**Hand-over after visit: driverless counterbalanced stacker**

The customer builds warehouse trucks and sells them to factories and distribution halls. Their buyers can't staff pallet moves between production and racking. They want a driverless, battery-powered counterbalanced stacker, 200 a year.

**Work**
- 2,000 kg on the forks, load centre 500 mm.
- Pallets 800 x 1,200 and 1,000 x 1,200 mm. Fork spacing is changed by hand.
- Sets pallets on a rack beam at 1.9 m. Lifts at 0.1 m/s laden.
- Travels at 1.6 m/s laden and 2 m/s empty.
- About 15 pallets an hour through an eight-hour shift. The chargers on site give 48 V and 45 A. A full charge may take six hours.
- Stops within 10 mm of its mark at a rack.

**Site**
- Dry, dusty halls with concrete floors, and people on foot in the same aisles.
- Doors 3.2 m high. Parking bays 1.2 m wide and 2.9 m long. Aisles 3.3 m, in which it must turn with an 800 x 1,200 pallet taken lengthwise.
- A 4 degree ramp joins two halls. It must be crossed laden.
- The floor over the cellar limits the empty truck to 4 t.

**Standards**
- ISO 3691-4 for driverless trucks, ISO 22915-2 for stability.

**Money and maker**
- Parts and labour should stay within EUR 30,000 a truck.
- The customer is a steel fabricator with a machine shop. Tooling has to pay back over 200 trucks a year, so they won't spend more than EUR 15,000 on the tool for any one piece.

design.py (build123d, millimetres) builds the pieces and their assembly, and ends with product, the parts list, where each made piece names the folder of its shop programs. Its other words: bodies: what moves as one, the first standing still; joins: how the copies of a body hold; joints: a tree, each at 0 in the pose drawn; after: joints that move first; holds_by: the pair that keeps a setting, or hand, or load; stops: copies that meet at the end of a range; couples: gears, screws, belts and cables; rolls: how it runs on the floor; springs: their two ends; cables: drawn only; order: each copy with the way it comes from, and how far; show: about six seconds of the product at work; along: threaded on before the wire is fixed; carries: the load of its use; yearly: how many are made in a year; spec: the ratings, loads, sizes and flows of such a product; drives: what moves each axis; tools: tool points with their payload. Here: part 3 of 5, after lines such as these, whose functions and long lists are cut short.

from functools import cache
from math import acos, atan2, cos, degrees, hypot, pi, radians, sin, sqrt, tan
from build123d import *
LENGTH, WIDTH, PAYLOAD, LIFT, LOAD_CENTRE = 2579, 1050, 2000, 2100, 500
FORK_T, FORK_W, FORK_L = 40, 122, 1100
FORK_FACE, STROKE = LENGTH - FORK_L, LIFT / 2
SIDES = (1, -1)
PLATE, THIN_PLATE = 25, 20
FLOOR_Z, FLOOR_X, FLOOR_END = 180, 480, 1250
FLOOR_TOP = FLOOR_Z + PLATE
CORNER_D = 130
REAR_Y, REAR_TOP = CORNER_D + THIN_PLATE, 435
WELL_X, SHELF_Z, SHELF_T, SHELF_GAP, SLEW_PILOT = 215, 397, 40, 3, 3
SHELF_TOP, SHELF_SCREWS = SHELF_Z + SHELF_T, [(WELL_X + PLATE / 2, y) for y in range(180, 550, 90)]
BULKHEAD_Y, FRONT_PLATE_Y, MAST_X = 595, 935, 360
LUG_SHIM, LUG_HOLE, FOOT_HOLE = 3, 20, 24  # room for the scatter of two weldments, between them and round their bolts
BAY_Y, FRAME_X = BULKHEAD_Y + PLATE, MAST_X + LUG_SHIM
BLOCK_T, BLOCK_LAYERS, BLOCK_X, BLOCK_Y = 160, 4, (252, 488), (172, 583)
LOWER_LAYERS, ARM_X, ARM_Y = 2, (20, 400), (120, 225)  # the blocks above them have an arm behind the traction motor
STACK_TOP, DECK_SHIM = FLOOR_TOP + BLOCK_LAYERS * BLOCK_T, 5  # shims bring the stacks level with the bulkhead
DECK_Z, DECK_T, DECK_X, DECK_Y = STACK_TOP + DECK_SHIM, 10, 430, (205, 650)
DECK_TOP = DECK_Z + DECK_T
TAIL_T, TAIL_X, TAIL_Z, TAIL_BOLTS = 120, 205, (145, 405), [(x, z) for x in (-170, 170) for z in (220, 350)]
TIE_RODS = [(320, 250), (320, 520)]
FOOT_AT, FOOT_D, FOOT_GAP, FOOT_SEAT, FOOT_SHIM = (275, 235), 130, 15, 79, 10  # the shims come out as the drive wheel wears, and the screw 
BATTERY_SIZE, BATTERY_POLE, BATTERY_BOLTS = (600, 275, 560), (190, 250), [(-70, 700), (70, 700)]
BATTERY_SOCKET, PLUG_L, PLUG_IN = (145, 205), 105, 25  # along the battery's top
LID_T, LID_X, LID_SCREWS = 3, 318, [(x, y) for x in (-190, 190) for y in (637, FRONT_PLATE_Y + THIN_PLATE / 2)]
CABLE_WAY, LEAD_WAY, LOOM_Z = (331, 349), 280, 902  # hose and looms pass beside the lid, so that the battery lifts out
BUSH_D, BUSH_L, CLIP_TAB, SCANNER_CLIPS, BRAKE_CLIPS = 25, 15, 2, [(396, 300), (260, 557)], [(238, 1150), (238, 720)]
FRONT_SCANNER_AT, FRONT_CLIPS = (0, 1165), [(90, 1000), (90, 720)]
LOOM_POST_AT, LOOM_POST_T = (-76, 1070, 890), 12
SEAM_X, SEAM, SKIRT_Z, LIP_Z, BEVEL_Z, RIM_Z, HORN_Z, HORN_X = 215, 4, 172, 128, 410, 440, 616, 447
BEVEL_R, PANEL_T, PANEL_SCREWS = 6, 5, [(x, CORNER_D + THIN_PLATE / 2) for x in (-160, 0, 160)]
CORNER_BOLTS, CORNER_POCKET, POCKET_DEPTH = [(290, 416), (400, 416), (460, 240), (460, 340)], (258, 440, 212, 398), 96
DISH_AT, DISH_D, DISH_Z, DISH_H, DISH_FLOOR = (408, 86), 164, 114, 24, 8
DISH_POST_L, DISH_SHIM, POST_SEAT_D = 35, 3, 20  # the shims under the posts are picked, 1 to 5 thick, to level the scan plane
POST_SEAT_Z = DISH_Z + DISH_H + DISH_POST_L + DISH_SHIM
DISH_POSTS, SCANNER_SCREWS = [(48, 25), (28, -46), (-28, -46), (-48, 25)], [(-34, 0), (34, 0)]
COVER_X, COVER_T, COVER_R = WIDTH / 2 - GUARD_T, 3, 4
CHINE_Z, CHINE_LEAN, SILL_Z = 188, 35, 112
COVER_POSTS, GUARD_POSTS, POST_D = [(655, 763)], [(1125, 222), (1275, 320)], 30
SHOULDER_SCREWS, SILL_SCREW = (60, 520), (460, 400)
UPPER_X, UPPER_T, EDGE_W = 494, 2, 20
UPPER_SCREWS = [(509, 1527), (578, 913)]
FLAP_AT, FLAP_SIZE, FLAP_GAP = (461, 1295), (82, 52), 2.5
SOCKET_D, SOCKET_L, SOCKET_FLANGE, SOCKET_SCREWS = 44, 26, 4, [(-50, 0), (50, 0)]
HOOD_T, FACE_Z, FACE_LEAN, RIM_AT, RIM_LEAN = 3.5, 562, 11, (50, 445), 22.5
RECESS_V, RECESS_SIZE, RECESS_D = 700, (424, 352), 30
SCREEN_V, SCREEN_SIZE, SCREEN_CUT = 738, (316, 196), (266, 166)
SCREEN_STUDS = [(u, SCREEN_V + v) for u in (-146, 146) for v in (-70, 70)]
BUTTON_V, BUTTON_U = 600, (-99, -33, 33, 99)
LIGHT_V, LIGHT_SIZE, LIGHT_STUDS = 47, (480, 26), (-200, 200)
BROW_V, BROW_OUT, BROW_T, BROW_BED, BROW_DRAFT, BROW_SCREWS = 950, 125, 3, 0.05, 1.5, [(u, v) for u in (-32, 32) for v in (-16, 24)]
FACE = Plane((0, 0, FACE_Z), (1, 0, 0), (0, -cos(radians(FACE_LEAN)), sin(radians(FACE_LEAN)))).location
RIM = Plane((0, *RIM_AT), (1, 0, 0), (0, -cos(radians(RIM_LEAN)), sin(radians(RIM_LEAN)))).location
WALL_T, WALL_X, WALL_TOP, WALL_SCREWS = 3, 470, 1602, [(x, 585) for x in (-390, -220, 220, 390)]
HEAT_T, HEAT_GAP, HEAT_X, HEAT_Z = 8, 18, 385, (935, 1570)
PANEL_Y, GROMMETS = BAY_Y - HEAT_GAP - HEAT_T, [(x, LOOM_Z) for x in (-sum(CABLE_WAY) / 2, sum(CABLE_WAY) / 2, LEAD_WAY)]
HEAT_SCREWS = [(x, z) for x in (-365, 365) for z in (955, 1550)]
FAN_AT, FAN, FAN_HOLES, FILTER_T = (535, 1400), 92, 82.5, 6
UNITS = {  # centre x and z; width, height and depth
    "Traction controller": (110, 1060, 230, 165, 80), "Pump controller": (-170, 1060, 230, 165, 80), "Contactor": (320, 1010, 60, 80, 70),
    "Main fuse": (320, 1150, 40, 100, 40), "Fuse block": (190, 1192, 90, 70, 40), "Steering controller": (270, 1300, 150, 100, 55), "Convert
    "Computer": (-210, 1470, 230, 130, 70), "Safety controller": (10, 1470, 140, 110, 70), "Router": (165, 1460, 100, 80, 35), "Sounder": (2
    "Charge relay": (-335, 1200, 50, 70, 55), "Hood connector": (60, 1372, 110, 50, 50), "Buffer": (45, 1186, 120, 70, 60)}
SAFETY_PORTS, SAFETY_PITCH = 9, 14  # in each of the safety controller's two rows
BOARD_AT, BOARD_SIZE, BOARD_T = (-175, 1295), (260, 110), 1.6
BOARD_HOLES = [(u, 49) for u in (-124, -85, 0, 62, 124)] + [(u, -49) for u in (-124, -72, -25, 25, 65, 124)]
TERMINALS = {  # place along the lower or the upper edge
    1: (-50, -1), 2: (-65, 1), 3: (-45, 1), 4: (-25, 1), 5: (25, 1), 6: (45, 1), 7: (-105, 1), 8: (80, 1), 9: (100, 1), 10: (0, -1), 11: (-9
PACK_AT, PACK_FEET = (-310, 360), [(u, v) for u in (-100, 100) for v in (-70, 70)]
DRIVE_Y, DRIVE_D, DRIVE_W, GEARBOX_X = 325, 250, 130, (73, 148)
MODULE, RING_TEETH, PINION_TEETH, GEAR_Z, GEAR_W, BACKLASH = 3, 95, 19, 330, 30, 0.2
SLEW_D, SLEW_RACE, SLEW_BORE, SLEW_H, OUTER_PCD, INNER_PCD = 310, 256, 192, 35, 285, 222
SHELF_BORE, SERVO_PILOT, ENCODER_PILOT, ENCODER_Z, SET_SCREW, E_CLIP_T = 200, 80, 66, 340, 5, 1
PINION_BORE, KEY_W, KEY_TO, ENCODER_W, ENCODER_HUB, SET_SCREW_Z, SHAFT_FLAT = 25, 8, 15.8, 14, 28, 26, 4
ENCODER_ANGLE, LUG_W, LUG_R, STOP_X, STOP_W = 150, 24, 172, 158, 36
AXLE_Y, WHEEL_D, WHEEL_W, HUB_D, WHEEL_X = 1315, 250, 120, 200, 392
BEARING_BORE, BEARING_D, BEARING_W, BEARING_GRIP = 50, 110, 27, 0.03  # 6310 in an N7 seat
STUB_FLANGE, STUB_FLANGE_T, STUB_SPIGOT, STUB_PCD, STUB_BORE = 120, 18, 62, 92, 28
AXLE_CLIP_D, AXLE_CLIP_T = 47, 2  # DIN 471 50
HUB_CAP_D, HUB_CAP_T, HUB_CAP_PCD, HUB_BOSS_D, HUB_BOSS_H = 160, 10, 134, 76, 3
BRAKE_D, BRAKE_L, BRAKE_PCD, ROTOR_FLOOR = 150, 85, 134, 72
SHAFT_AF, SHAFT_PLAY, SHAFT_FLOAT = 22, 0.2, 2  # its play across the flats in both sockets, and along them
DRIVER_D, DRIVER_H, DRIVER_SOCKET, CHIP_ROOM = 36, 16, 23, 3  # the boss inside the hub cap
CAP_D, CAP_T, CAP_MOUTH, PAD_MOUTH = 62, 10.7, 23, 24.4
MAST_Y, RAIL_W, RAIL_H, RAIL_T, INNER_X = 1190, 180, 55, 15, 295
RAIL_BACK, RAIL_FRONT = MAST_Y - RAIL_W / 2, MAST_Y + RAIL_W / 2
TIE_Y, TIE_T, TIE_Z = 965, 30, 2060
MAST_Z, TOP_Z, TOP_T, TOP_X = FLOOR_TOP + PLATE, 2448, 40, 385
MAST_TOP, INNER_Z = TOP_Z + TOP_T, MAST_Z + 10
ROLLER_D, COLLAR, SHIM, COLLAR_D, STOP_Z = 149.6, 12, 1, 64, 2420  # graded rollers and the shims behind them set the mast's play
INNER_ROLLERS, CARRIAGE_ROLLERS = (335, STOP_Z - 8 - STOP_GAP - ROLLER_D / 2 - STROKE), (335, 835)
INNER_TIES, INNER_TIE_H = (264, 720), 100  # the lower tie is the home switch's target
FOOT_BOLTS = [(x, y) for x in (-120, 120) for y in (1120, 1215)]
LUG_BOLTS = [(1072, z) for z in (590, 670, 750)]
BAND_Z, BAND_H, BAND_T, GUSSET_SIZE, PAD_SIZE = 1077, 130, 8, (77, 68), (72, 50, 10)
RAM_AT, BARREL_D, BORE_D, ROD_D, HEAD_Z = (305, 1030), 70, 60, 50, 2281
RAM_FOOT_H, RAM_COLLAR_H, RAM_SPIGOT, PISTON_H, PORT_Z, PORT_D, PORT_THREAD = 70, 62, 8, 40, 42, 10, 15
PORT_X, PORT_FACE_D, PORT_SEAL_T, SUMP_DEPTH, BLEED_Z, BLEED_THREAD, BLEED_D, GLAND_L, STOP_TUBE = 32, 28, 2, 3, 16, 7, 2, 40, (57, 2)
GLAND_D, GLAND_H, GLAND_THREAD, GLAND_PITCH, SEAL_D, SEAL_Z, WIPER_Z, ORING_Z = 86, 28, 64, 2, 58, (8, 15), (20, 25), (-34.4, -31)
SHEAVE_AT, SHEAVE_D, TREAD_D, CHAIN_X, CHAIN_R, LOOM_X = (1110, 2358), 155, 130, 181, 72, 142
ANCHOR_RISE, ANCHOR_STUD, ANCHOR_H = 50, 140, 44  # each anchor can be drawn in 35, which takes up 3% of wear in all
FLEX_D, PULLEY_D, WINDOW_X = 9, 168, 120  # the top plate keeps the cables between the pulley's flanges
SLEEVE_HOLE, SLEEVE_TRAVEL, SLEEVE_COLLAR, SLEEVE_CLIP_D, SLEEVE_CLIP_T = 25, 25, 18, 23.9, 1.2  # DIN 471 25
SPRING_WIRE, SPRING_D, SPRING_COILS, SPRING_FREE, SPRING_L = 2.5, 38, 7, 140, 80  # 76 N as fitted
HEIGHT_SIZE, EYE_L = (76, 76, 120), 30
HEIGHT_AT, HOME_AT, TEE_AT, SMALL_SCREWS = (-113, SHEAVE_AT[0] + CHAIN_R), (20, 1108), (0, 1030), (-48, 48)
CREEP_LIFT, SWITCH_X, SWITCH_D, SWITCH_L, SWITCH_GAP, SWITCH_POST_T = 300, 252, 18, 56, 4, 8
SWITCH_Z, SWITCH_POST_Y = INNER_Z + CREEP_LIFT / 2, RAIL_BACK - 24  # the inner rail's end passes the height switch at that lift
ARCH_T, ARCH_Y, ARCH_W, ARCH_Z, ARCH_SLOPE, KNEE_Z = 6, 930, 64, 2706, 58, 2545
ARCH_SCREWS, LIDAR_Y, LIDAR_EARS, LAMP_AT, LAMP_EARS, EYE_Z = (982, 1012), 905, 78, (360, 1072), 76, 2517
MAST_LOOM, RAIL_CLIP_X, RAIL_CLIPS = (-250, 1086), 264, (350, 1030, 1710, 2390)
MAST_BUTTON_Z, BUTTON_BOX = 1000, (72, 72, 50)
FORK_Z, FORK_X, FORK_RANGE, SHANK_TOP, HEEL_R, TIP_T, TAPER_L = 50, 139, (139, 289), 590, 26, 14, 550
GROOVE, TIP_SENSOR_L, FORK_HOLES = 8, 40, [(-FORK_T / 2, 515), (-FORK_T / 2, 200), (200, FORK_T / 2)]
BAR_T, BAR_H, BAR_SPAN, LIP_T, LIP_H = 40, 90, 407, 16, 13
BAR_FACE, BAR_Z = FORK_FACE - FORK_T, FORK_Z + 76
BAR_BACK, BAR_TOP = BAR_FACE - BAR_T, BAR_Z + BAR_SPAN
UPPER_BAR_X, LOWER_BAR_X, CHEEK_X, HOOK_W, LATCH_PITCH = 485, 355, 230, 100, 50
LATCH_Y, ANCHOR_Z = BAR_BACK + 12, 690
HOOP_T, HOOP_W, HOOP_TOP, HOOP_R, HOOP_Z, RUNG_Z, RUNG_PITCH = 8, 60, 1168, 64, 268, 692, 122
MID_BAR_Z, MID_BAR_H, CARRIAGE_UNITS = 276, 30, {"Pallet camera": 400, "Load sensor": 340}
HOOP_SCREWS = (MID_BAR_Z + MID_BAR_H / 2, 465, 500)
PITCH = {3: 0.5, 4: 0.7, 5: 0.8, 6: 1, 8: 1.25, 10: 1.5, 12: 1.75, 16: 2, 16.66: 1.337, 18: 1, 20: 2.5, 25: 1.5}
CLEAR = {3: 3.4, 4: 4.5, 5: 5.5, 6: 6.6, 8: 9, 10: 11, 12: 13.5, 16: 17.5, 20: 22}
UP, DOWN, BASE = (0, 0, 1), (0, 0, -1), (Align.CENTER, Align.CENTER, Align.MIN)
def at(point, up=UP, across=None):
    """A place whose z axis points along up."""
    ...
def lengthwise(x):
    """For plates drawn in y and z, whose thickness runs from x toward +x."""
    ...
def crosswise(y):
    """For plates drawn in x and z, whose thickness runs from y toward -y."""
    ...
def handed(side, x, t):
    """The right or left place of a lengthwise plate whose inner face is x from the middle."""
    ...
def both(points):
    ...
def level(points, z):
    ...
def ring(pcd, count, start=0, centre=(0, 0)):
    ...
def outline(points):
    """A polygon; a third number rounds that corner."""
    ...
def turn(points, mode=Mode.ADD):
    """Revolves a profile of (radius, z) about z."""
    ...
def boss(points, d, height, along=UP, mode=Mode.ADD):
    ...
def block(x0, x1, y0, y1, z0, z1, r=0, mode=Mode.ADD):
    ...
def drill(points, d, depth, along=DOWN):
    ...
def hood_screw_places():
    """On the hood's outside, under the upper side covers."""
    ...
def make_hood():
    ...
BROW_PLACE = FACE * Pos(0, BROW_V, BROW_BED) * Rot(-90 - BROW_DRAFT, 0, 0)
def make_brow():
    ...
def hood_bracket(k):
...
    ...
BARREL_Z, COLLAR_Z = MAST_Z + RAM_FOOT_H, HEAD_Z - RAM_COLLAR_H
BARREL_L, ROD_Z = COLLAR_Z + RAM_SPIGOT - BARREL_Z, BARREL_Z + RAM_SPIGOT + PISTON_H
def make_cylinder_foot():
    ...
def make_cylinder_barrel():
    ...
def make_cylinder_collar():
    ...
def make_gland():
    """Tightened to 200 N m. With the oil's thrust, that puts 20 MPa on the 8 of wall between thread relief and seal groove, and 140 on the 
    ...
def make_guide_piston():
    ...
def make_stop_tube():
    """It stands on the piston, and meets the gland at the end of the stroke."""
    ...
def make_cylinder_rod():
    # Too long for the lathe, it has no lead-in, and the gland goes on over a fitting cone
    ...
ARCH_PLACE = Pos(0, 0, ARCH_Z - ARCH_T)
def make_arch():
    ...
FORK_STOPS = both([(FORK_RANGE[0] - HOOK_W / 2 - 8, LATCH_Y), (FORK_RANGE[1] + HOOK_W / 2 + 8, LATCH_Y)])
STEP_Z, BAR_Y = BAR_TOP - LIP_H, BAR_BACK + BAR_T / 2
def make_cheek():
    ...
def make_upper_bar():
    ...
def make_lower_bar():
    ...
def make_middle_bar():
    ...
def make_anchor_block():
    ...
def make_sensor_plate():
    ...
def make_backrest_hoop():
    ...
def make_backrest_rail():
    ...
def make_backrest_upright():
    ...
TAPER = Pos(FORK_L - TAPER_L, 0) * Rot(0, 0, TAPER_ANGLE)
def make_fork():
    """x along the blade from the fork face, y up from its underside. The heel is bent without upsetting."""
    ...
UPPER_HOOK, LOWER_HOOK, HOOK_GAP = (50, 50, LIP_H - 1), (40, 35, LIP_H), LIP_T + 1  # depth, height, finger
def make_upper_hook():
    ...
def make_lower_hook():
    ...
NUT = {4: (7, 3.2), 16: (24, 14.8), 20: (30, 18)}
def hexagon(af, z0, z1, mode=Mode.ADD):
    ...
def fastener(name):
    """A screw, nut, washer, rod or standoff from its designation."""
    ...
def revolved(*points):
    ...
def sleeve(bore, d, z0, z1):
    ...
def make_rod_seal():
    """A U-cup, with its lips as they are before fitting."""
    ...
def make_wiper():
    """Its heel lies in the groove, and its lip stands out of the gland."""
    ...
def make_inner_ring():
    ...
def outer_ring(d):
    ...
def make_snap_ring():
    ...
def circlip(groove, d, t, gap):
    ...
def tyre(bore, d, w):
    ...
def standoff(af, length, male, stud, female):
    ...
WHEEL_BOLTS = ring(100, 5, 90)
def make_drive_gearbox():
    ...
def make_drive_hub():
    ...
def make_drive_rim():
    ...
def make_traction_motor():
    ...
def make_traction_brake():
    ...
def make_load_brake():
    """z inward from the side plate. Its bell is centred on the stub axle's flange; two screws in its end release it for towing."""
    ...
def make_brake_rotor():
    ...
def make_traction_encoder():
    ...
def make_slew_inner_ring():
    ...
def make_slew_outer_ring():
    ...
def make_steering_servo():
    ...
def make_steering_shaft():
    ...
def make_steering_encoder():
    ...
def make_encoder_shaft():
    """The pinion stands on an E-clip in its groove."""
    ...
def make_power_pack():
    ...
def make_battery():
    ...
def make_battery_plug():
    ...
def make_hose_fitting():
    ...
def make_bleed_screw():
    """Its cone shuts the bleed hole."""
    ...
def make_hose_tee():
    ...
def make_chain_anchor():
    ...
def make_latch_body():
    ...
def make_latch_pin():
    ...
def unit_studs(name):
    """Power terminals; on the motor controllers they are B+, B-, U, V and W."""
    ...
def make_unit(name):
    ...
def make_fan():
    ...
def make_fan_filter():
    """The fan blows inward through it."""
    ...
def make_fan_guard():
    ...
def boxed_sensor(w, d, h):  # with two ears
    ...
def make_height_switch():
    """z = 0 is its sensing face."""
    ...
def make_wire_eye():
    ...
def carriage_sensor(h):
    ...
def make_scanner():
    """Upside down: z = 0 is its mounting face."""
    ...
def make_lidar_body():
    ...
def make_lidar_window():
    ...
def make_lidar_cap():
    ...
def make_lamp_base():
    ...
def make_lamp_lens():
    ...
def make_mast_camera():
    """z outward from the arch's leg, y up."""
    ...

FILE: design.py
def make_brow_camera():
    """Looks down and back from under the brow."""
    with BuildPart() as part:
        extrude(Plane.YZ * outline([(-58, 0), (36, 0), (36, 30), (2, 66, 6), (-56, 22, 6)]), 52, both=True)
        boss([(u, -27, 43) for u in (-24, 24)], 24, 5, (0, -0.6, 0.8))
        drill(level(BROW_SCREWS, 0), 4, 12, UP)
    return part.part


def make_screen_frame():
    (w, h), (cut_w, cut_h) = SCREEN_SIZE, SCREEN_CUT
    with BuildPart() as part:
        block(-w / 2, w / 2, -h / 2, h / 2, 0, 9, 8)
        block(-cut_w / 2 + 1, cut_w / 2 - 1, -cut_h / 2 + 1, cut_h / 2 - 1, -45, 0, 6)
        block(-140, 140, -86, 86, 4, 9, 3, Mode.SUBTRACT)
        boss([(u, v - SCREEN_V, 0) for u, v in SCREEN_STUDS], 4, 12, DOWN)
    return part.part


def make_screen_glass():
    with BuildPart() as part:
        block(-138.5, 138.5, -84.5, 84.5, 4, 6, 3)
    return part.part


STOP_HEAD = [(15, 0), (15, 7), (10, 7), (10, 14), (21, 14), (21, 25, 6), (0, 27)]


def panel_control(*head):
    """A 22 mm control: its barrel and contact block, and the profile of its head."""
    return revolved((0, -44), (9.5, -44), (9.5, -16), (11, -16), (11, 0), *head)


def make_key_switch():
    with BuildPart() as part:
        add(panel_control((15, 0), (15, 9, 2), (0, 9)))
        block(-12, 12, -2.5, 2.5, 9, 26, 2)
    return part.part


def thin_nut(af, m, h):
    with BuildPart() as part:
        hexagon(af, 0, h)
        drill([(0, 0, h)], m, h)
    return part.part


def make_light_strip():
    w, h = LIGHT_SIZE
    with BuildPart() as part:
        with BuildSketch():
            SlotOverall(w, h)
        extrude(amount=5)
        fillet(part.faces().sort_by(Axis.Z)[-1].edges(), 2)
        boss([(u, 0, 0) for u in LIGHT_STUDS], 4, 12, DOWN)
    return part.part


def make_flap_socket():
    """z outward from the front wall's ear. Its flap lies flush in the cover's window, with a finger's notch at the rear."""
    (w, h), face, reach = FLAP_SIZE, UPPER_X - WALL_X, SOCKET_SCREWS[1][0] + 7
    with BuildPart() as part:
        block(-reach, reach, -h / 2, h / 2, 0, SOCKET_FLANGE, 9)
        block(-w / 2, w / 2, -h / 2, h / 2, SOCKET_FLANGE, face, 9)
        chamfer(part.faces().sort_by(Axis.Z)[-1].edges(), 1)
        block(-w / 2 - 10, 10 - w / 2, 6 - h / 2, h / 2 - 6, face - 8, face, 8, Mode.SUBTRACT)
        boss([(0, 0, 0)], SOCKET_D, SOCKET_L, DOWN)
        drill(level(SOCKET_SCREWS, SOCKET_FLANGE), CLEAR[4], SOCKET_FLANGE)
    return part.part


def make_grommet():
    return revolved((18, -3), (25, -3), (25, 0), (22, 0), (22, WALL_T), (23.5, WALL_T), (23.5, WALL_T + 3), (18, WALL_T + 3))


def make_cable_bush():
    return revolved((9.5, 2), (15, 2), (15, 0), (BUSH_D / 2 + 0.3, 0), (BUSH_D / 2 + 0.3, 2 - BUSH_L), (BUSH_D / 2 - 0.5, -BUSH_L), (9.5, -BUSH_L))


def make_loom_gland():
    with BuildPart() as part:
        turn([(0, -10), (12.5, -10), (12.5, 16), (14, 16), (14, 24, 3), (0, 24)])
        hexagon(30, 0, 4)
        hexagon(30, 8, 16)
        drill([(0, 0, 24)], 18.2, 34)
    return part.part


def clip_centre(d):
    return Vector(d / 2 + 9, 0, d / 2 + 2.5)


def cable_clip(d):
    """Its screw is at the origin, and its cable runs along y."""
    start = clip_centre(d) - (0, 6, 0)
    with BuildPart() as part:
        block(-6, start.X, -6, 6, 0, CLIP_TAB)
        boss([start], d + 4.8, 12, (0, 1, 0))
        drill([start], d + 0.1, 12, (0, 1, 0))
        drill([(0, 0, CLIP_TAB)], CLEAR[5], CLIP_TAB)
    return part.part


def make_rubber_mount():
    with BuildPart() as part:
        boss([(0, 0, 0)], 30, 20)
        boss([(0, 0, 0)], 8, 9, DOWN)
        drill([(0, 0, 20)], 8, 9)
    return part.part


def make_tip_sensor():
    with BuildPart() as part:
        block(-TIP_SENSOR_L, 0, -3.75, 3.95, -3.9, 3.9)
    return part.part


# Places

def outward(points, x, way=1):
    """Right and left places for points (y, z) at x from the middle; z points outward, or inward if way is -1."""
    return [at((s * x, y, z), (s * way, 0, 0), (0, 1, 0)) for s in SIDES for y, z in points]


def upright(points, z, way=UP):
    return [at((*p, z), way, (1, 0, 0)) for p in points]


def raised(places, *heights):
    return [place * Pos(0, 0, h) for place in places for h in heights]


def copies(places, piece):
    return [place * piece for place in places]


def on(place, points, z=0):
    return [place * Pos(*p, z) for p in points]


def units(*names):
    return [crosswise(PANEL_Y) * Pos(*UNITS[name][:2]) for name in names]


OVER = Rot(180, 0, 0)
DRIVE, DRIVE_AXLE = Pos(0, DRIVE_Y, 0), at((0, DRIVE_Y, DRIVE_D / 2), (1, 0, 0), (0, 1, 0))

PINION = Pos(*SERVO_AT, GEAR_Z) * Rot(0, 0, 90)
ENCODER_TURN = ENCODER_ANGLE - (-(ENCODER_ANGLE - 90) % (360 / RING_TEETH)) * RING_TEETH / PINION_TEETH
ENCODER_PINION = Pos(*ENCODER_AT, ENCODER_Z) * Rot(0, 0, ENCODER_TURN)
WHEELS, STUBS = outward([(AXLE_Y, WHEEL_D / 2)], WHEEL_X), outward([(AXLE_Y, WHEEL_D / 2)], FRAME_X - STUB_FLANGE_T)
BRAKES, HUB_CAPS = outward([(AXLE_Y, WHEEL_D / 2)], FRAME_X, -1), raised(WHEELS, HUB_FACE)
ROLLERS = outward([(MAST_Y, z) for z in INNER_ROLLERS], INNER_X) + outward([(MAST_Y, z) for z in CARRIAGE_ROLLERS], CHEEK_X)
SHEAVES = outward([SHEAVE_AT], CHEEK_X - PLATE, -1)
PAD_Z = COLLAR + BEARING_W
BEARINGS = raised(WHEELS, 2, HUB_SEATS[1]) + raised(SHEAVES, COLLAR)
CAPS = [SHEAVES[1] * Pos(0, 0, PAD_Z), SHEAVES[0] * Pos(0, 0, PAD_Z + PULLEY_PIN_L)]
RAMS = [Pos(s * RAM_AT[0], RAM_AT[1], 0) * Rot(0, 0, 90 + 90 * s) for s in SIDES]
REAR_ANCHORS, FRONT_ANCHORS = both([(CHAIN_X, SHEAVE_AT[0] - CHAIN_R)]), both([(CHAIN_X, SHEAVE_AT[0] + CHAIN_R)])
ANCHOR_SEATS = upright(REAR_ANCHORS, TIE_Z + TIE_T) + upright(FRONT_ANCHORS, ANCHOR_Z + PLATE)
TENSIONER = Pos(LOOM_X, REAR_ANCHORS[0][1], TIE_Z - SPRING_L)
BLOCKS = [Pos(0, 0, FLOOR_TOP + (k + (s < 0)) * BLOCK_T) * Rot(0, 90 - 90 * s, 0) for k in range(BLOCK_LAYERS) for s in SIDES]
FORKS = [lengthwise(s * FORK_X) * Pos(FORK_FACE, FORK_Z) for s in SIDES]
LATCHES = upright(both([(FORK_X, LATCH_Y)]), BAR_TOP - UPPER_HOOK[2] + UPPER_HOOK[1])
DISHES = upright(both([DISH_AT]), DISH_Z) + upright([FRONT_SCANNER_AT], DISH_Z + FLOOR_Z - POST_SEAT_Z)
POST_TOPS = [p for dish in DISHES for p in on(dish, DISH_POSTS, DISH_H + DISH_POST_L)]
RECESS, SCREEN = FACE * Pos(0, 0, -RECESS_D), FACE * Pos(0, SCREEN_V, -RECESS_D)
CONTROLS = on(RECESS, [(u, BUTTON_V) for u in BUTTON_U])
LIDAR, LAMP, BATTERY = Pos(0, LIDAR_Y, ARCH_Z), Pos(*LAMP_AT, MAST_TOP), Pos(0, FRONT_PLATE_Y - BATTERY_SIZE[1], FLOOR_TOP)
PLUG = BATTERY * Pos(0, BATTERY_SOCKET[0] + PLUG_IN - PLUG_L, BATTERY_SIZE[2])
SWITCH = at((SWITCH_X, RAIL_BACK - SWITCH_GAP, SWITCH_Z), (0, 1, 0), UP)
PACK, BOARD = Pos(*PACK_AT, DECK_TOP + 20), crosswise(PANEL_Y - 10) * Pos(*BOARD_AT)
FAN_PLACE = at((WALL_X - WALL_T, *FAN_AT), (-1, 0, 0), (0, 1, 0))
PORTS = outward([(RAM_AT[1], MAST_Z + PORT_Z)], RAM_AT[0] - PORT_X, -1)
MAST_BUTTONS = outward([(MAST_Y, MAST_BUTTON_Z)], MAST_X)
LOOM_CLIPS = [at(LOOM_POST_AT, (0, 1, 0), (-1, 0, 0)), *[at((-RAIL_CLIP_X, RAIL_BACK, z), (0, -1, 0), (1, 0, 0)) for z in RAIL_CLIPS]]
FLOOR_CLIPS = [at((s * x, y, FLOOR_Z), DOWN, way) for s in SIDES for (x, y), way in zip(SCANNER_CLIPS + BRAKE_CLIPS, ((s, 0, 0), (0, -1, 0), (s, 0, 0), (s, 0, 0)))]
FLOOR_CLIPS += upright(FRONT_CLIPS, FLOOR_Z, DOWN)
BUSHES = upright(SHELF_WAYS, SHELF_TOP) + upright([MAST_LOOM], MAST_TOP) + on(crosswise(BAR_BACK), [(0, z) for z in CARRIAGE_UNITS.values()], 15)
SMALL_WASHERS, LARGE_WASHERS = outward(UPPER_SCREWS[:1], UPPER_X) + outward(COVER_POSTS, COVER_X), outward(UPPER_SCREWS[1:], UPPER_X)

if __name__ == "__main__":
    assembly = Compound(children=[
        Pos(0, 0, FLOOR_Z) * make_floor_plate(),  # Floor plate-1
        crosswise(REAR_Y) * make_rear_plate(),  # Rear plate-1
        *copies([handed(s, WELL_X, PLATE) for s in SIDES], make_well_wall()),  # Well wall
        *copies([Pos(s * STOP_X, DRIVE_Y + (LUG_W + STOP_W) / 2 + 2, GEAR_Z - PLATE) * Rot(0, 0, 90 - 90 * s) for s in SIDES], make_steering_stop()),  # Steering stop
        Pos(0, 0, SHELF_Z) * make_drive_shelf(),  # Drive shelf-1
        *copies(upright(both(SHELF_SCREWS), SHELF_TOP), fastener("ISO4762 M12x60")),  # Shelf screw
        crosswise(BAY_Y) * make_bulkhead(),  # Bulkhead-1
        *copies([handed(s, FRAME_X, PLATE) for s in SIDES], make_side_plate()),  # Side plate
        crosswise(FRONT_PLATE_Y + THIN_PLATE) * make_front_plate(),  # Front plate-1
        *copies(outward(GUARD_POSTS, FRAME_X + PLATE), make_guard_post()),  # Guard post
        *copies(outward(COVER_POSTS, FRAME_X + PLATE), make_cover_post()),  # Cover post
        *copies(upright(both([SILL_SCREW]), FLOOR_Z, DOWN), make_sill_post()),  # Sill post
        lengthwise(LOOM_POST_AT[0] - LOOM_POST_T / 2) * make_loom_post(),  # Loom post-1
        *copies(STUBS, make_stub_axle()),  # Stub axle
        *copies([p for stub in STUBS for p in on(stub * OVER, ring(STUB_PCD, 6))], fastener("ISO4762 M12x40")),  # Axle screw
        *copies(WHEELS, make_wheel_hub()),  # Wheel hub
        *copies(WHEELS, tyre(HUB_D + 0.1, WHEEL_D, WHEEL_W)),  # Load tyre
        *copies(BEARINGS, make_inner_ring()),  # Inner ring
        *copies(BEARINGS, outer_ring(BEARING_D)),  # Outer ring
        *copies(raised(WHEELS, HUB_SEATS[0]), make_bearing_spacer()),  # Bearing spacer
        *copies(raised(STUBS, STUB_GROOVE), circlip(AXLE_CLIP_D, 57, AXLE_CLIP_T, 6)),  # Axle circlip
        *copies(HUB_CAPS, make_hub_cap()),  # Hub cap
        *copies(outward([(AXLE_Y, WHEEL_D / 2)], SHAFT_START), make_brake_shaft()),  # Brake shaft
        *copies(raised(HUB_CAPS, DRIVER_SOCKET - DRIVER_H - SHAFT_FLOAT), make_shaft_pad()),  # Shaft pad
        *copies([p for cap in HUB_CAPS for p in on(cap, HUB_SCREWS, HUB_CAP_T - 0.3)], fastener("ISO10642 M8x25")),  # Hub screw
        *copies(BRAKES, make_load_brake()),  # Load brake
        *copies(BRAKES, make_brake_rotor()),  # Brake rotor
        *copies([p for brake in BRAKES for p in on(brake, BRAKE_SCREWS, BRAKE_L)], fastener("ISO4762 M8x100")),  # Brake screw
        *copies(CAPS, make_end_cap()),  # End cap
        CAPS[0] * Pos(0, 0, CAP_T - 0.3) * fastener("ISO10642 M10x25"),  # Cap screw-1
        DRIVE * make_drive_gearbox(),  # Drive gearbox-1
        DRIVE_AXLE * make_drive_hub(),  # Drive hub-1
        DRIVE * make_traction_motor(),  # Traction motor-1
        DRIVE * make_traction_brake(),  # Traction brake-1
        DRIVE * make_traction_encoder(),  # Traction encoder-1
        DRIVE_AXLE * make_drive_rim(),  # Drive rim-1
        DRIVE_AXLE * Pos(0, 0, -DRIVE_W / 2) * tyre(190, DRIVE_D, DRIVE_W),  # Drive tyre-1
        *copies([p * OVER for p in on(DRIVE_AXLE, WHEEL_BOLTS, -10)], fastener("ISO4762 M12x30")),  # Wheel bolt
        DRIVE * Pos(0, 0, GEAR_Z) * Rot(0, 0, 90) * make_ring_gear(),  # Ring gear-1
        DRIVE * Pos(0, 0, GEAR_Z + GEAR_W) * make_slew_inner_ring(),  # Slew inner ring-1
        DRIVE * Pos(0, 0, SHELF_Z + SLEW_PILOT - SLEW_H) * make_slew_outer_ring(),  # Slew outer ring-1
        *copies(on(DRIVE, ring(INNER_PCD, 8, 22.5), GEAR_Z + GEAR_W + SLEW_H - 13), fastener("ISO4762 M12x70")),  # Ring screw
        *copies(upright(SLEW_BOLTS, SHELF_TOP), fastener("ISO4762 M12x60")),  # Slew screw
        Pos(*SERVO_AT, SHELF_TOP) * make_steering_servo(),  # Steering servo-1
        PINION * make_steering_shaft(),  # Steering shaft-1
        *copies(upright(shifted(SERVO_SCREWS, SERVO_AT), SHELF_TOP + 15), fastener("ISO4762 M8x30")),  # Servo screw
        PINION * make_steering_pinion(),  # Steering pinion-1
        PINION * sleeve(10.5, 30, -2.5, 0),  # Pinion washer-1
        PINION * Pos(0, 0, -2.5) * OVER * fastener("ISO4762 M10x20"),  # Pinion screw-1
        Pos(*ENCODER_AT, SHELF_TOP) * make_steering_encoder(),  # Steering encoder-1
        Pos(*ENCODER_AT, SHELF_TOP) * Rot(0, 0, ENCODER_TURN) * make_encoder_shaft(),  # Encoder shaft-1
        *copies(upright(shifted(ENCODER_SCREWS, ENCODER_AT), SHELF_TOP + 5), fastener("ISO4762 M5x12")),  # Encoder screw
        ENCODER_PINION * make_encoder_pinion(),  # Encoder pinion-1
        ENCODER_PINION * at((ENCODER_HUB / 2, 0, SET_SCREW_Z), (1, 0, 0)) * fastener("ISO4026 M5x10"),  # Set screw-1
        ENCODER_PINION * Pos(0, 0, -E_CLIP_T) * circlip(8, 16, E_CLIP_T, 6.5),  # Pinion clip-1
        make_right_skirt_corner(),  # Right skirt corner-1
        make_left_skirt_corner(),  # Left skirt corner-1
        *copies([at((x, REAR_Y, z), (0, 1, 0)) for x, z in both(CORNER_BOLTS)], fastener("ISO4762 M16x45")),  # Corner bolt
        crosswise(CORNER_D) * make_tail_weight(),  # Tail weight-1
        *copies(on(crosswise(CORNER_D), TAIL_BOLTS, TAIL_T - 0.3), fastener("ISO10642 M12x140")),  # Tail bolt
        *copies(POST_TOPS, sleeve(8.2, 14, 0, DISH_SHIM)),  # Post shim
        *copies([p * OVER for p in POST_TOPS], standoff(13, DISH_POST_L, 8, 16, 6)),  # Levelling post
        *copies(DISHES, make_scanner_dish()),  # Scanner dish
        *copies(raised(DISHES, DISH_FLOOR), make_scanner()),  # Safety scanner
        *copies([p * OVER for dish in DISHES for p in on(dish, SCANNER_SCREWS, 0.3)], fastener("ISO10642 M5x16")),  # Scanner screw
        *copies([p * OVER for dish in DISHES for p in on(dish, DISH_POSTS, 0.3)], fastener("ISO10642 M6x40")),  # Dish screw
        *copies(upright(both([FOOT_AT]), FLOOR_Z - FOOT_SHIM), sleeve(17, 60, 0, FOOT_SHIM)),  # Foot shim
        *copies(upright(both([FOOT_AT]), FOOT_GAP), make_anti_tip_foot()),  # Anti-tip foot
        *copies(upright(both([FOOT_AT]), FOOT_GAP + FOOT_SEAT, DOWN), fastener("ISO4762 M16x100")),  # Foot screw
        *copies(BLOCKS[:2 * LOWER_LAYERS], make_ballast_block()),  # Ballast block
        *copies(BLOCKS[2 * LOWER_LAYERS:], make_upper_block()),  # Upper block
        *copies(upright(both(TIE_RODS), DECK_TOP + 24), fastener("ROD M20x700")),  # Tie rod
        *copies(upright(both(TIE_RODS), STACK_TOP), sleeve(21, 60, 0, DECK_SHIM)),  # Deck shim
        Pos(0, 0, DECK_Z) * make_deck(),  # Deck-1
        *copies([hood_bracket(k)[0] for k in (0, 2)], make_lower_hood_bracket()),  # Lower hood bracket
        *copies(upright(both(TIE_RODS), DECK_TOP), fastener("ISO7089 M20")),  # Rod washer
        *copies(upright(both(TIE_RODS), DECK_TOP + 3), fastener("ISO4032 M20")),  # Rod nut
        Pos(0, 0, FLOOR_TOP) * make_mast_foot(),  # Mast foot-1
        *copies([Pos(s * MAST_X, MAST_Y, MAST_Z) * Rot(0, 0, 90 * s) for s in SIDES], make_outer_rail()),  # Outer rail
        Pos(0, 0, TIE_Z) * make_upper_tie(),  # Upper tie-1
        *copies([handed(s, MAST_X - BAND_T, BAND_T) for s in SIDES], make_tie_gusset()),  # Tie gusset
        *copies([handed(s, MAST_X - THIN_PLATE, THIN_PLATE) for s in SIDES], make_mast_lug()),  # Mast lug
        *copies([at((s * (MAST_X - BAND_T), RAIL_BACK, BAND_Z + BAND_H / 2), (s, 0, 0), (0, -1, 0)) for s in SIDES], make_cylinder_band()),  # Cylinder band
        *copies(upright(FOOT_BOLTS, FLOOR_Z, DOWN), fastener("ISO7089 M20")),  # Mast washer
        *copies(upright(FOOT_BOLTS, FLOOR_Z - 3, DOWN), fastener("ISO4762 M20x50")),  # Mast bolt
        *copies([handed(s, MAST_X, LUG_SHIM) for s in SIDES], make_lug_shim()),  # Lug shim
        *copies(outward(LUG_BOLTS, FRAME_X + PLATE), fastener("ISO7089 M16")),  # Lug washer
        *copies(outward(LUG_BOLTS, FRAME_X + PLATE + 3), fastener("ISO4762 M16x50")),  # Lug bolt
        *copies(outward([(MAST_Y, STOP_Z)], MAST_X), fastener("ISO4762 M16x45")),  # Mast stop
        *copies(MAST_BUTTONS, boxed_sensor(*BUTTON_BOX)),  # Button box
        *copies(raised(MAST_BUTTONS, BUTTON_BOX[2]), revolved((0, 0), *STOP_HEAD)),  # Button head
        *copies([p for place in MAST_BUTTONS for p in on(place, [(u, 0) for u in SMALL_SCREWS], 4)], fastener("ISO4762 M5x12")),  # Button screw
        *copies(raised(RAMS, MAST_Z), make_cylinder_foot()),  # Cylinder foot
        *copies(raised(RAMS, BARREL_Z), make_cylinder_barrel()),  # Cylinder barrel
        *copies(raised(RAMS, COLLAR_Z), make_cylinder_collar()),  # Cylinder collar
        *copies([p * OVER for p in raised(RAMS, FLOOR_TOP + 0.3)], fastener("ISO10642 M12x40")),  # Cylinder screw
        *copies(raised(RAMS, HEAD_Z), make_gland()),  # Gland
        *copies(raised(RAMS, HEAD_Z), make_rod_seal()),  # Rod seal
        *copies(raised(RAMS, HEAD_Z), make_wiper()),  # Wiper
        *copies(raised(RAMS, HEAD_Z + sum(ORING_Z) / 2), Torus(29.25, 1.25)),  # O-ring
        *copies(raised(RAMS, ROD_Z), make_cylinder_rod()),  # Cylinder rod
        *copies(raised(RAMS, ROD_Z - PISTON_H), make_guide_piston()),  # Guide piston
        *copies(raised(RAMS, ROD_Z), make_stop_tube()),  # Stop tube
        *copies(outward([(RAM_AT[1], COLLAR_Z + BLEED_Z)], RAM_AT[0] - GLAND_D / 2, -1), make_bleed_screw()),  # Bleed screw
        *copies([p * OVER for p in raised(RAMS, ROD_Z - PISTON_H + 0.46)], fastener("ISO10642 M12x60")),  # Piston screw
        *copies(raised(RAMS, MAST_TOP), fastener("ISO4762 M16x60")),  # Rod screw
        *copies(PORTS, sleeve(17.3, 23.8, 0, PORT_SEAL_T)),  # Port seal
        *copies(raised(PORTS, PORT_SEAL_T), make_hose_fitting()),  # Burst valve
        Pos(*TEE_AT, MAST_Z) * make_hose_tee(),  # Hose tee-1
        Pos(*HEIGHT_AT, MAST_Z) * boxed_sensor(*HEIGHT_SIZE),  # Height encoder-1
        Pos(*HOME_AT, MAST_Z) * boxed_sensor(60, 30, 30),  # Home switch-1
        crosswise(SWITCH_POST_Y) * make_switch_post(),  # Switch post-1
        SWITCH * make_height_switch(),  # Height switch-1
        *copies([at((SWITCH_X, y, SWITCH_Z), (0, s, 0), UP) for s, y in zip(SIDES, (SWITCH_POST_Y, SWITCH_POST_Y - SWITCH_POST_T))], thin_nut(24, SWITCH_D, 4)),  # Switch nut
        *copies(upright(FOOT_PLATE_SCREWS[:4], MAST_Z + 4) + upright(FOOT_PLATE_SCREWS[4:], MAST_Z + 6), fastener("ISO4762 M5x12")),  # Foot plate screw
        *copies([Pos(s * INNER_X, MAST_Y, INNER_Z) * Rot(0, 0, 90 * s) for s in SIDES], make_inner_rail()),  # Inner rail
        *copies([crosswise(RAIL_BACK + RAIL_T) * Pos(0, z) for z in INNER_TIES], make_inner_tie()),  # Inner tie
        Pos(0, 0, TOP_Z) * make_top_plate(),  # Top plate-1
        crosswise(TIE_Y) * make_corner_pad(),  # Corner pad-1
        *copies([handed(s, CHEEK_X - PLATE, PLATE) for s in SIDES], make_sheave_bracket()),  # Sheave bracket
        at((*HEIGHT_AT, ANCHOR_Z), DOWN, (1, 0, 0)) * make_wire_eye(),  # Wire eye-1
        *copies(ROLLERS + SHEAVES, make_roller_stub()),  # Roller stub
        *copies(ROLLERS + SHEAVES, sleeve(BEARING_BORE + 0.2, 62, COLLAR - SHIM, COLLAR)),  # Roller shim
        *copies(raised(ROLLERS, COLLAR), make_inner_ring()),  # Roller hub
        *copies(raised(ROLLERS, COLLAR), outer_ring(ROLLER_D)),  # Mast roller
        *copies(raised(ROLLERS, PAD_Z), make_thrust_pad()),  # Thrust pad
        *copies(raised(ROLLERS, PAD_Z + CAP_T - 1), fastener("ISO10642 M10x25")),  # Pad screw
        *copies(raised(SHEAVES, COLLAR - CLIP_Z[1]), make_sheave()),  # Sheave
        *copies(raised(SHEAVES, COLLAR - CLIP_T), make_snap_ring()),  # Snap ring
        SHEAVES[0] * Pos(0, 0, PAD_Z) * make_pulley_pin(),  # Pulley pin-1
        SHEAVES[0] * Pos(0, 0, PAD_Z + CAP_T + 0.3) * make_loom_pulley(),  # Loom pulley-1
        CAPS[1] * Pos(0, 0, CAP_T - 0.3) * fastener("ISO10642 M10x65"),  # Pulley screw-1
        *copies(raised(ANCHOR_SEATS, ANCHOR_RISE), make_chain_anchor()),  # Chain anchor
        *copies([p for n in (1, 2) for p in upright(REAR_ANCHORS, TIE_Z - n * NUT[16][1]) + upright(FRONT_ANCHORS, ANCHOR_Z - n * NUT[16][1])] + ANCHOR_SEATS, fastener("ISO4032 M16")),  # Anchor nut
        *copies([handed(s, CHEEK_X - PLATE, PLATE) for s in SIDES], make_cheek()),  # Cheek
        make_upper_bar(),  # Upper bar-1
        make_middle_bar(),  # Middle bar-1
        make_lower_bar(),  # Lower bar-1
        *copies([Pos(x, y, ANCHOR_Z) * Rot(0, 0, 180 * (x < 0)) for x, y in FRONT_ANCHORS], make_anchor_block()),  # Anchor block
        crosswise(BAR_BACK) * make_sensor_plate(),  # Sensor plate-1
        at((0, BAR_BACK, CARRIAGE_UNITS["Pallet camera"]), (0, 1, 0), (1, 0, 0)) * carriage_sensor(40),  # Pallet camera-1
        at((0, BAR_BACK, CARRIAGE_UNITS["Load sensor"]), (0, 1, 0), (1, 0, 0)) * carriage_sensor(30),  # Load sensor-1
        *copies(on(crosswise(BAR_BACK), [(u, z) for z in CARRIAGE_UNITS.values() for u in (-32, 32)], 15), fastener("ISO4762 M5x25")),  # Sensor screw
        *copies(FORKS, make_fork()),  # Fork
        *copies(upright(both([(FORK_X, BAR_FACE)]), BAR_TOP - UPPER_HOOK[2]), make_upper_hook()),  # Upper hook
        *copies([Pos(s * FORK_X, BAR_FACE, BAR_Z + LIP_H - 2) * Rot(0, 180, 0) for s in SIDES], make_lower_hook()),  # Lower hook
        *copies(LATCHES, make_latch_body()),  # Latch body
        *copies(LATCHES, make_latch_pin()),  # Latch pin
        *copies([p * TAPER * Pos(TAPER_L, GROOVE / 2) for p in FORKS], make_tip_sensor()),  # Tip sensor
        *copies(upright(FORK_STOPS, STEP_Z), fastener("ISO4762 M10x16")),  # Fork stop
        Pos(0, 0, HOOP_TOP - HOOP_T) * make_backrest_hoop(),  # Backrest hoop-1
        Pos(0, FORK_FACE - HOOP_W / 2, RUNG_Z) * make_backrest_rail(),  # Backrest rail-1
        *copies(upright([(k * RUNG_PITCH, FORK_FACE - HOOP_W / 2) for k in range(-3, 4)], RUNG_Z + 10), make_backrest_upright()),  # Backrest upright
        *copies(outward([(BAR_Y, z) for z in HOOP_SCREWS], UPPER_BAR_X + HOOP_T), fastener("ISO7380 M10x25")),  # Backrest screw
        ARCH_PLACE * make_arch(),  # Arch-1
        *copies(outward([(y, TOP_Z + TOP_T / 2) for y in ARCH_SCREWS], TOP_X + ARCH_T), fastener("ISO7380 M8x20")),  # Arch screw
        LIDAR * make_lidar_body(),  # Lidar body-1
        LIDAR * make_lidar_window(),  # Lidar window-1
        LIDAR * make_lidar_cap(),  # Lidar cap-1
        *copies(on(LIDAR, both([(LIDAR_EARS, 0)]), 24), fastener("ISO4762 M6x30")),  # Lidar screw
        at((-TOP_X - ARCH_T, ARCH_Y, EYE_Z), (-1, 0, 0), (0, -1, 0)) * make_mast_camera(),  # Mast camera-1
        *copies([at((-TOP_X, ARCH_Y + v, EYE_Z - 6), (1, 0, 0)) for v in (-16, 16)], fastener("ISO7380 M6x16")),  # Mast camera screw
        LAMP * make_lamp_base(),  # Lamp base-1
        LAMP * make_lamp_lens(),  # Lamp lens-1
        *copies(on(LAMP, [(0, s * LAMP_EARS) for s in SIDES], 4), fastener("ISO4762 M5x12")),  # Lamp screw
        BATTERY * make_battery(),  # Battery-1
        PLUG * make_battery_plug(),  # Battery plug-1
        *copies([at((x, FRONT_PLATE_Y + THIN_PLATE, z), (0, 1, 0)) for x, z in BATTERY_BOLTS], fastener("ISO4762 M12x40")),  # Battery bolt
        Pos(0, 0, DECK_TOP) * make_battery_lid(),  # Battery lid-1
        *copies(upright(LID_SCREWS, DECK_TOP + LID_T), fastener("ISO7380 M6x12")),  # Lid screw
        crosswise(BAY_Y) * make_front_wall(),  # Front wall-1
        *copies([hood_bracket(k)[0] for k in (1, 3)], make_upper_hood_bracket()),  # Upper hood bracket
        *copies(outward(UPPER_SCREWS, WALL_X - WALL_T), fastener("STANDOFF M6x25")),  # Cover standoff
        *copies(on(crosswise(BAY_Y), HEAT_SCREWS), fastener("STANDOFF M6x18")),  # Plate standoff
        *copies(on(crosswise(BAY_Y), GROMMETS), make_grommet()),  # Grommet
        *copies(upright(WALL_SCREWS, DECK_TOP + WALL_T), fastener("ISO4762 M8x12")),  # Wall screw
        FAN_PLACE * make_fan(),  # Fan-1
        FAN_PLACE * Pos(0, 0, 25) * make_fan_guard(),  # Fan guard-1
        FAN_PLACE * Pos(0, 0, -WALL_T - FILTER_T) * make_fan_filter(),  # Fan filter-1
        *copies(on(FAN_PLACE, FAN_SCREWS, 27), fastener("ISO4762 M4x40")),  # Fan screw
        *copies([p * OVER for p in on(FAN_PLACE, FAN_SCREWS, -WALL_T - FILTER_T)], fastener("ISO4032 M4")),  # Fan nut
        *copies(BUSHES, make_cable_bush()),  # Cable bush
        TENSIONER * make_loom_sleeve(),  # Loom sleeve-1
        TENSIONER * make_loom_spring(),  # Loom spring-1
        TENSIONER * Pos(0, 0, SLEEVE_GROOVE) * circlip(SLEEVE_CLIP_D, 30, SLEEVE_CLIP_T, 4),  # Sleeve circlip-1
        *copies([TENSIONER * Pos(0, 0, -SLEEVE_COLLAR) * OVER, Pos(LOOM_X, FRONT_ANCHORS[0][1], ANCHOR_Z + PLATE)], make_loom_gland()),  # Loom gland
        *copies(LOOM_CLIPS, cable_clip(10)),  # Loom clip
        *copies(FLOOR_CLIPS, cable_clip(6)),  # Cable clip

        *copies(raised(LOOM_CLIPS + FLOOR_CLIPS, CLIP_TAB), fastener("ISO4762 M5x8")),  # Clip screw
        crosswise(PANEL_Y + HEAT_T) * make_cooling_plate(),  # Cooling plate-1
        *copies(on(crosswise(PANEL_Y), HEAT_SCREWS), fastener("ISO4762 M6x16")),  # Plate screw
        *copies(units("Traction controller"), make_unit("Traction controller")),  # Traction controller
        *copies(units("Pump controller"), make_unit("Pump controller")),  # Pump controller
        *copies(units("Steering controller"), make_unit("Steering controller")),  # Steering controller
        *copies(units("Contactor"), make_unit("Contactor")),  # Contactor
        *copies(units("Main fuse"), make_unit("Main fuse")),  # Main fuse
        *copies(units("Fuse block"), make_unit("Fuse block")),  # Fuse block
        *copies(units("Converter"), make_unit("Converter")),  # Converter
        *copies(units("Computer"), make_unit("Computer")),  # Computer
        *copies(units("Safety controller"), make_unit("Safety controller")),  # Safety controller
        *copies(units("Router"), make_unit("Router")),  # Router
        *copies(units("Sounder"), make_unit("Sounder")),  # Sounder
        *copies(units("Charge relay"), make_unit("Charge relay")),  # Charge relay
        *copies(units("Hood connector"), make_unit("Hood connector")),  # Hood connector
        *copies(units("Buffer"), make_unit("Buffer")),  # Buffer
        *copies([p for name in UNITS for p in on(units(name)[0], unit_screws(name), 5)], fastener("ISO4762 M5x12")),  # Unit screw
        *copies(on(BOARD, BOARD_HOLES, -10), standoff(5.5, 10, 3, 6, 3)),  # Board standoff
        BOARD * make_distribution_board(),  # Distribution board-1
        *copies(on(BOARD, BOARD_HOLES, BOARD_T), fastener("ISO4762 M3x6")),  # Board screw
        *copies(on(PACK, PACK_FEET, -20), make_rubber_mount()),  # Pack mount
        PACK * make_power_pack(),  # Power pack-1
        *copies(on(PACK, PACK_FEET, 6), fastener("ISO4762 M8x14")),  # Pack screw
        crosswise(PANEL_T) * make_skirt_panel(),  # Skirt panel-1
        *copies(upright(PANEL_SCREWS, RIM_Z), fastener("ISO7380 M8x20")),  # Skirt screw
        RIM * make_hood(),  # Hood-1
        *copies(hood_screw_places(), sleeve(6.4, 18, 0, 1.6)),  # Hood washer
        *copies(raised(hood_screw_places(), 1.6), fastener("ISO7380 M6x12")),  # Hood screw
        BROW_PLACE * make_brow(),  # Brow-1
        FACE * Pos(0, BROW_V, BROW_BED + BROW_T) * make_brow_camera(),  # Obstacle camera-1
        *copies([p * OVER for p in on(FACE * Pos(0, BROW_V), BROW_SCREWS, -HOOD_T)], fastener("ISO7380 M4x16")),  # Brow screw
        SCREEN * make_screen_frame(),  # Screen frame-1
        SCREEN * make_screen_glass(),  # Screen glass-1
        FACE * Pos(0, LIGHT_V) * make_light_strip(),  # Light strip-1
        *copies([p * OVER for p in on(RECESS, SCREEN_STUDS, -HOOD_T) + on(FACE, [(u, LIGHT_V) for u in LIGHT_STUDS], -HOOD_T)], fastener("ISO4032 M4")),  # Stud nut
        CONTROLS[0] * panel_control(*STOP_HEAD),  # Stop button-1
        CONTROLS[1] * make_key_switch(),  # Key switch-1
        CONTROLS[2] * panel_control((16, 0), (16, 8, 3), (11, 8), (11, 13, 3), (0, 14)),  # Start button-1
        CONTROLS[3] * Rot(0, 0, 90) * make_key_switch(),  # Mode switch-1
        *copies([p * OVER for p in raised(CONTROLS, -HOOD_T)], thin_nut(27, 22, 5)),  # Panel nut
        COVER_PLACE * make_right_lower_cover(),  # Right lower cover-1
        Rot(0, 0, 180) * COVER_PLACE * make_left_lower_cover(),  # Left lower cover-1
        *copies(raised(shoulder_screw_places(), COVER_T), fastener("ISO7380 M6x12")),  # Shoulder screw
        *copies(upright(both([SILL_SCREW]), SILL_Z, DOWN), fastener("ISO7380 M8x20")),  # Sill screw
        lengthwise(COVER_X) * make_right_wheel_guard(),  # Right wheel guard-1
        Rot(0, 0, 180) * lengthwise(COVER_X) * make_left_wheel_guard(),  # Left wheel guard-1
        *copies(outward(GUARD_POSTS, WIDTH / 2 - 0.3), fastener("ISO10642 M10x45")),  # Guard screw
        *copies([handed(s, UPPER_X - UPPER_T, UPPER_T) for s in SIDES], make_upper_cover()),  # Upper cover
        *copies([cover_edge_place(s) for s in SIDES], make_cover_edge()),  # Cover edge
        *copies(SOCKETS, make_flap_socket()),  # Flap socket
        *copies([p for place in SOCKETS for p in on(place, SOCKET_SCREWS, SOCKET_FLANGE)], fastener("ISO4762 M4x12")),  # Socket screw
        *copies([p * OVER for place in SOCKETS for p in on(place, SOCKET_SCREWS, -WALL_T)], fastener("ISO4032 M4")),  # Socket nut
        *copies(SMALL_WASHERS, make_small_cover_washer()),  # Small cover washer
        *copies(LARGE_WASHERS, make_large_cover_washer()),  # Large cover washer
        *copies(raised(SMALL_WASHERS + LARGE_WASHERS, 5.72), fastener("ISO10642 M6x20")),  # Cover screw
    ])


# The product

BLUE, MAST_GREY, FRAME_BLACK, DARK, GUARD_GREY = "#2a66d0 paint", "#3b3e42 paint", "#1e2022 paint", "#1b1c1e plastic", "#4a4e54 paint"
S235, S355, DC01, FREE, ALLOY = "mild steel S235", "structural steel S355", "steel DC01", "free-cutting steel 11SMnPb30", "alloy steel 42CrMo4"
DRIVE_UNIT = "vertical drive unit: AC motor 48 V 4 kW, 20:1 helical-bevel gearbox, spring brake 24 V 32 N m with release screws, two-channel safety encoder"
SERVO, SLEW = "servo motor 48 V 750 W with 50:1 planetary gearbox, brake and keyed shaft", "four-point slewing bearing 192 x 310 x 40, sealed"
LOAD_BRAKE, DRIVE_WHEEL = "spring-applied multi-disc brake 24 V 29 W, 250 N m, hexagon socket 22, with release screws", "drive wheel 250 x 130, polyurethane, 2900 kg"
ANGLE_ENCODER = "two-channel absolute multiturn safety encoder 24 V"
PLUNGER = "spring index plunger M16, pin 10, with a rest position that a quarter turn gives"
NAV_LIDAR, BALL_BEARING, ROLLER = "3D navigation lidar 24 V 12 W, 360 x 30 degrees", "ball bearing 6310-2RS", "sealed mast roller bearing 50 x 149.6 x 27"


def made(material, finish, *names, **words):
    return {name: {"folder": name.lower().replace(" ", "_").replace("-", "_"), "material": material, "finish": finish, **words} for name in names}


def bought(what, grams, finish=DARK, material="steel", **words):
    return {"bought": what, "grams": grams, "finish": finish, "material": material, **words}


def threads(points, d, depth, along=DOWN, male=False, pitch=None):
    return [{"male": male, "d": d, "pitch": pitch or PITCH[d], "from": list(p), "to": [a + depth * b for a, b in zip(p, along)]} for p in points]


def named(name, *numbers):
    return [f"{name}-{k}" for k in numbers]


def every(name, last, first=1):
    return named(name, *range(first, last + 1))


def put(names, way=UP, travel=60):
    return {"put": [names] if isinstance(names, str) else names, "from": list(way), "travel": travel}


def from_sides(name, each=1, travel=60, way=1, first=1):
    """The right copies from the right and the left ones from the left, or both from the middle."""
    return [put(every(name, first + (k + 1) * each - 1, first + k * each), (s * way, 0, 0), travel) for k, s in enumerate(SIDES)]


def group(name, first, *steps):
    return {"group": name, "steps": [{"put": first if isinstance(first, list) else [first]}, *steps]}


def joined(how, *pairs):
    """Each pair is a copy and the copies that are joined to it."""
    return [[one, other, how] for one, others in pairs for other in ([others] if isinstance(others, str) else others)]


def run(d, *way, finish="black rubber"):
    """A cable along straight runs with round corners. A name among the points is the body that carries those after it, and a number their corners' radius."""
    body, radius, stops = "frame", 3.3 * d, []
    for item in way:
        if isinstance(item, str):
            body = item
        elif isinstance(item, (int, float)):
            radius = item
        else:
            stops.append((body, Vector(item), radius))
    legs = [(b[1] - a[1]).normalized() for a, b in zip(stops, stops[1:])]
    through = [[*stops[0][:2], legs[0]]]
    for (body, corner, radius), before, after in zip(stops[1:-1], legs, legs[1:]):
        cut = radius * tan(radians(before.get_angle(after)) / 2)
        through += [[body, corner - before * cut, before], [body, corner + after * cut, after]] if cut > 0.5 else [[body, corner, after]]
    through.append([*stops[-1][:2], legs[-1]])
    return {"d": d, "finish": finish, "through": [[body, [round(v, 1) for v in point], [round(v, 3) for v in way]] for body, point, way in through]}


def over_sheave(d, x, rising, falling, finish):
    """From the frame over the inner mast's sheave or pulley, and down to the carriage."""
    y, z = SHEAVE_AT
    arc = [["inner mast", [x, y - CHAIN_R * cos(a), z + CHAIN_R * sin(a)], [0, sin(a), cos(a)]] for a in (k * pi / 4 for k in range(5))]
    return {"d": d, "finish": finish, "through": run(d, *rising)["through"] + arc + run(d, "carriage", *falling)["through"]}


def stud(name, k):
    x, z, _, _, d = UNITS[name]
    return Vector(x + unit_studs(name)[k][0], PANEL_Y - d, z + unit_studs(name)[k][1])


def socket(name, u=0):
    x, z, _, h, d = UNITS[name]
    return Vector(x + u, PANEL_Y - d, z + h / 4)


SAFETY_LEADS = ("computer", "carriage loom", "charge relay", "pressure sensor", "hood", "traction controller", "height encoder", "height switch", "hand control",
                "load brake relays", "supply", "stop relays", "steering encoder", "traction encoder", "left scanner", "buffer", "front scanner", "right scanner")


def safe(lead, y):
    """The last points of a lead to its own port on the safety controller, which it nears at the depth y."""
    x, z, _, h, d = UNITS["Safety controller"]
    row, k = divmod(SAFETY_LEADS.index(lead), SAFETY_PORTS)
    port = Vector(x + (k - (SAFETY_PORTS - 1) / 2) * SAFETY_PITCH, PANEL_Y - d, z + h / 4 - row * h / 2)
    return out(port, y), port


def terminal(k):
    """Terminal 1 of the board is its 24 V inlet, 2 to 9 are outlets, 10 and 11 go to the safety controller, and 12 and 13 to the coil drivers of the traction and the pump controller."""
    u, edge = TERMINALS[k]
    return Vector(BOARD_AT[0] + u, PANEL_Y - 16, BOARD_AT[1] + edge * BOARD_SIZE[1] / 2)


def out(point, y):
    return Vector(point.X, y, point.Z)


def link(d, a, b, y=470, **words):
    return run(d, a, out(a, y), out(b, y), b, **words)


def from_board(k, y):
    """The first points of a lead from a terminal: away from the edge, then clear of the units."""
    corner = terminal(k) + (0, 0, 35 * TERMINALS[k][1])
    return terminal(k), corner, out(corner, y)


def in_hood(u, v, w):
    return (FACE * Pos(u, v, w)).position


RED, STEEL_CHAIN = "red rubber", "blackened steel"
TRACTION, PUMP, STEERING, SAFETY, FUSES, HOOD_LINK = "Traction controller", "Pump controller", "Steering controller", "Safety controller", "Fuse block", "Hood connector"
PACK_X, PACK_Y, PACK_Z = PACK_AT[0], PACK_AT[1], DECK_TOP + 20
PLUG_Y, PLUG_Z, SOCKET_X, FRONT_LEAD_X = PLUG.position.Y, PLUG.position.Z + 16, WALL_X - SOCKET_L, FRONT_CLIPS[0][0] + clip_centre(6).X
CONDUIT_D, SERVO_TOP = 2 * FLEX_D, SHELF_TOP + 297
HOOD_OUT, HOOD_IN, RIM_OUT = (tuple(v) for v in (Plane(FACE).z_dir, -Plane(FACE).z_dir, Plane(RIM).z_dir))
BACK, FRONT, LOOM_FORK = (0, -1, 0), (0, 1, 0), (-340, 1072, MAST_TOP + 7)
FORK_LEAD = [(FORK_W / 2 + 3, -20, SHANK_TOP - FORK_Z), (FORK_W / 2 + 3, -38, 14), (0, -38, 5), (0, FORK_L - TAPER_L, 5), (0, *tuple((TAPER * Pos(TAPER_L - TIP_SENSOR_L, 5)).position)[:2])]
LOOP_FIXED, LOOP_MOVING = (tuple((clip * Pos(clip_centre(10))).position)[:2] for clip in LOOM_CLIPS[:2])
LOOP_Z, LOOP_R, HOSE_R, UNDER_FLOOR, RATIO = 250, 80, 90, FLOOR_Z - clip_centre(6).Z, RING_TEETH / PINION_TEETH
CHAIN_ENDS, BRAKE_LEAD_X = (TIE_Z + TIE_T + ANCHOR_RISE + ANCHOR_H, ANCHOR_Z + PLATE + ANCHOR_RISE + ANCHOR_H), BRAKE_CLIPS[0][0] + clip_centre(6).X
CONDUIT_END, SCREEN_BACK, FLEX_X = TIE_Z - SPRING_L - SLEEVE_COLLAR - 24, -RECESS_D - 45, [LOOM_X + s * FLEX_D / 2 for s in SIDES]
battery_lead = lambda x, rise, y, u, v: [(x, PLUG_Y, PLUG_Z + rise), (x, y, PLUG_Z + rise), (x, y, LOOM_Z + v), (LEAD_WAY + u, y, LOOM_Z + v), (LEAD_WAY + u, 560, LOOM_Z + v)]
in_conduit = lambda u: [(CABLE_WAY[0] + u, 385, 1380), 60, (CABLE_WAY[0] + u, 440, LOOM_Z), (CABLE_WAY[0] + u, 930, LOOM_Z), (244 + u, 1015, LOOM_Z), (244 + u, 1035, 1440),
                        "tensioner", (LOOM_X + u, REAR_ANCHORS[0][1], CONDUIT_END - 60)]
mast_foot_lead = lambda v: [(CABLE_WAY[1], 470, LOOM_Z + v), (CABLE_WAY[1], 900, LOOM_Z + v), (CABLE_WAY[1], 978, LOOM_Z - 20 + v), (100 - v, 995, 700)]
roller_body = lambda k: "inner mast" if k <= 4 else "carriage"
roller_parts = lambda k: [f"{name}-{k}" for name in ("Roller stub", "Roller shim", "Roller hub", "Thrust pad", "Pad screw")]
roller_way = lambda k: (1 if k in (1, 2, 5, 6) else -1, 0, 0)
roller_steps = lambda ks: [step for k in ks for step in (put(f"Roller shim-{k}", roller_way(k), 35), put([f"Roller hub-{k}", f"Mast roller-{k}"], roller_way(k), 35),
                                                         put(f"Thrust pad-{k}", roller_way(k), 15), put(f"Pad screw-{k}", roller_way(k), 30))]
HANDS = ((1, 1, "right"), (2, -1, "left"))

product = {
    "name": "Autonomous counterbalanced stacker 2000 kg",
    "yearly": 200,
    "pieces": {
        **made(S355, FRAME_BLACK, "Floor plate", threads=threads(level(both(TIE_RODS), PLATE), 20, PLATE)),
        **made(S355, FRAME_BLACK, "Rear plate", "Well wall", "Steering stop", "Drive shelf", "Bulkhead", "Side plate", "Front plate"),
        **made(S235, FRAME_BLACK, "Guard post", "Cover post", "Sill post", "Loom post", "Ballast block", "Upper block", "Tail weight", "Deck", "Lower hood bracket", "Upper hood bracket", "Anti-tip foot"),
        **made(DC01, FRAME_BLACK, "Front wall", "Battery lid"),
        **made(DC01, "zinc steel", "Lug shim"),
        **made(S355, MAST_GREY, "Mast foot", "Switch post", "Outer rail", "Upper tie", "Tie gusset", "Mast lug", "Inner rail", "Inner tie", "Top plate", "Corner pad", "Sheave bracket", "Roller stub",
               "Cheek", "Upper bar", "Middle bar", "Lower bar", "Anchor block", "Sensor plate", "Upper hook", "Lower hook"),
        **made(S235, MAST_GREY, "Cylinder band", "Backrest hoop", "Backrest rail", "Backrest upright", "Arch"),
        **made(S355, FRAME_BLACK, "Cylinder foot", "Cylinder barrel"),
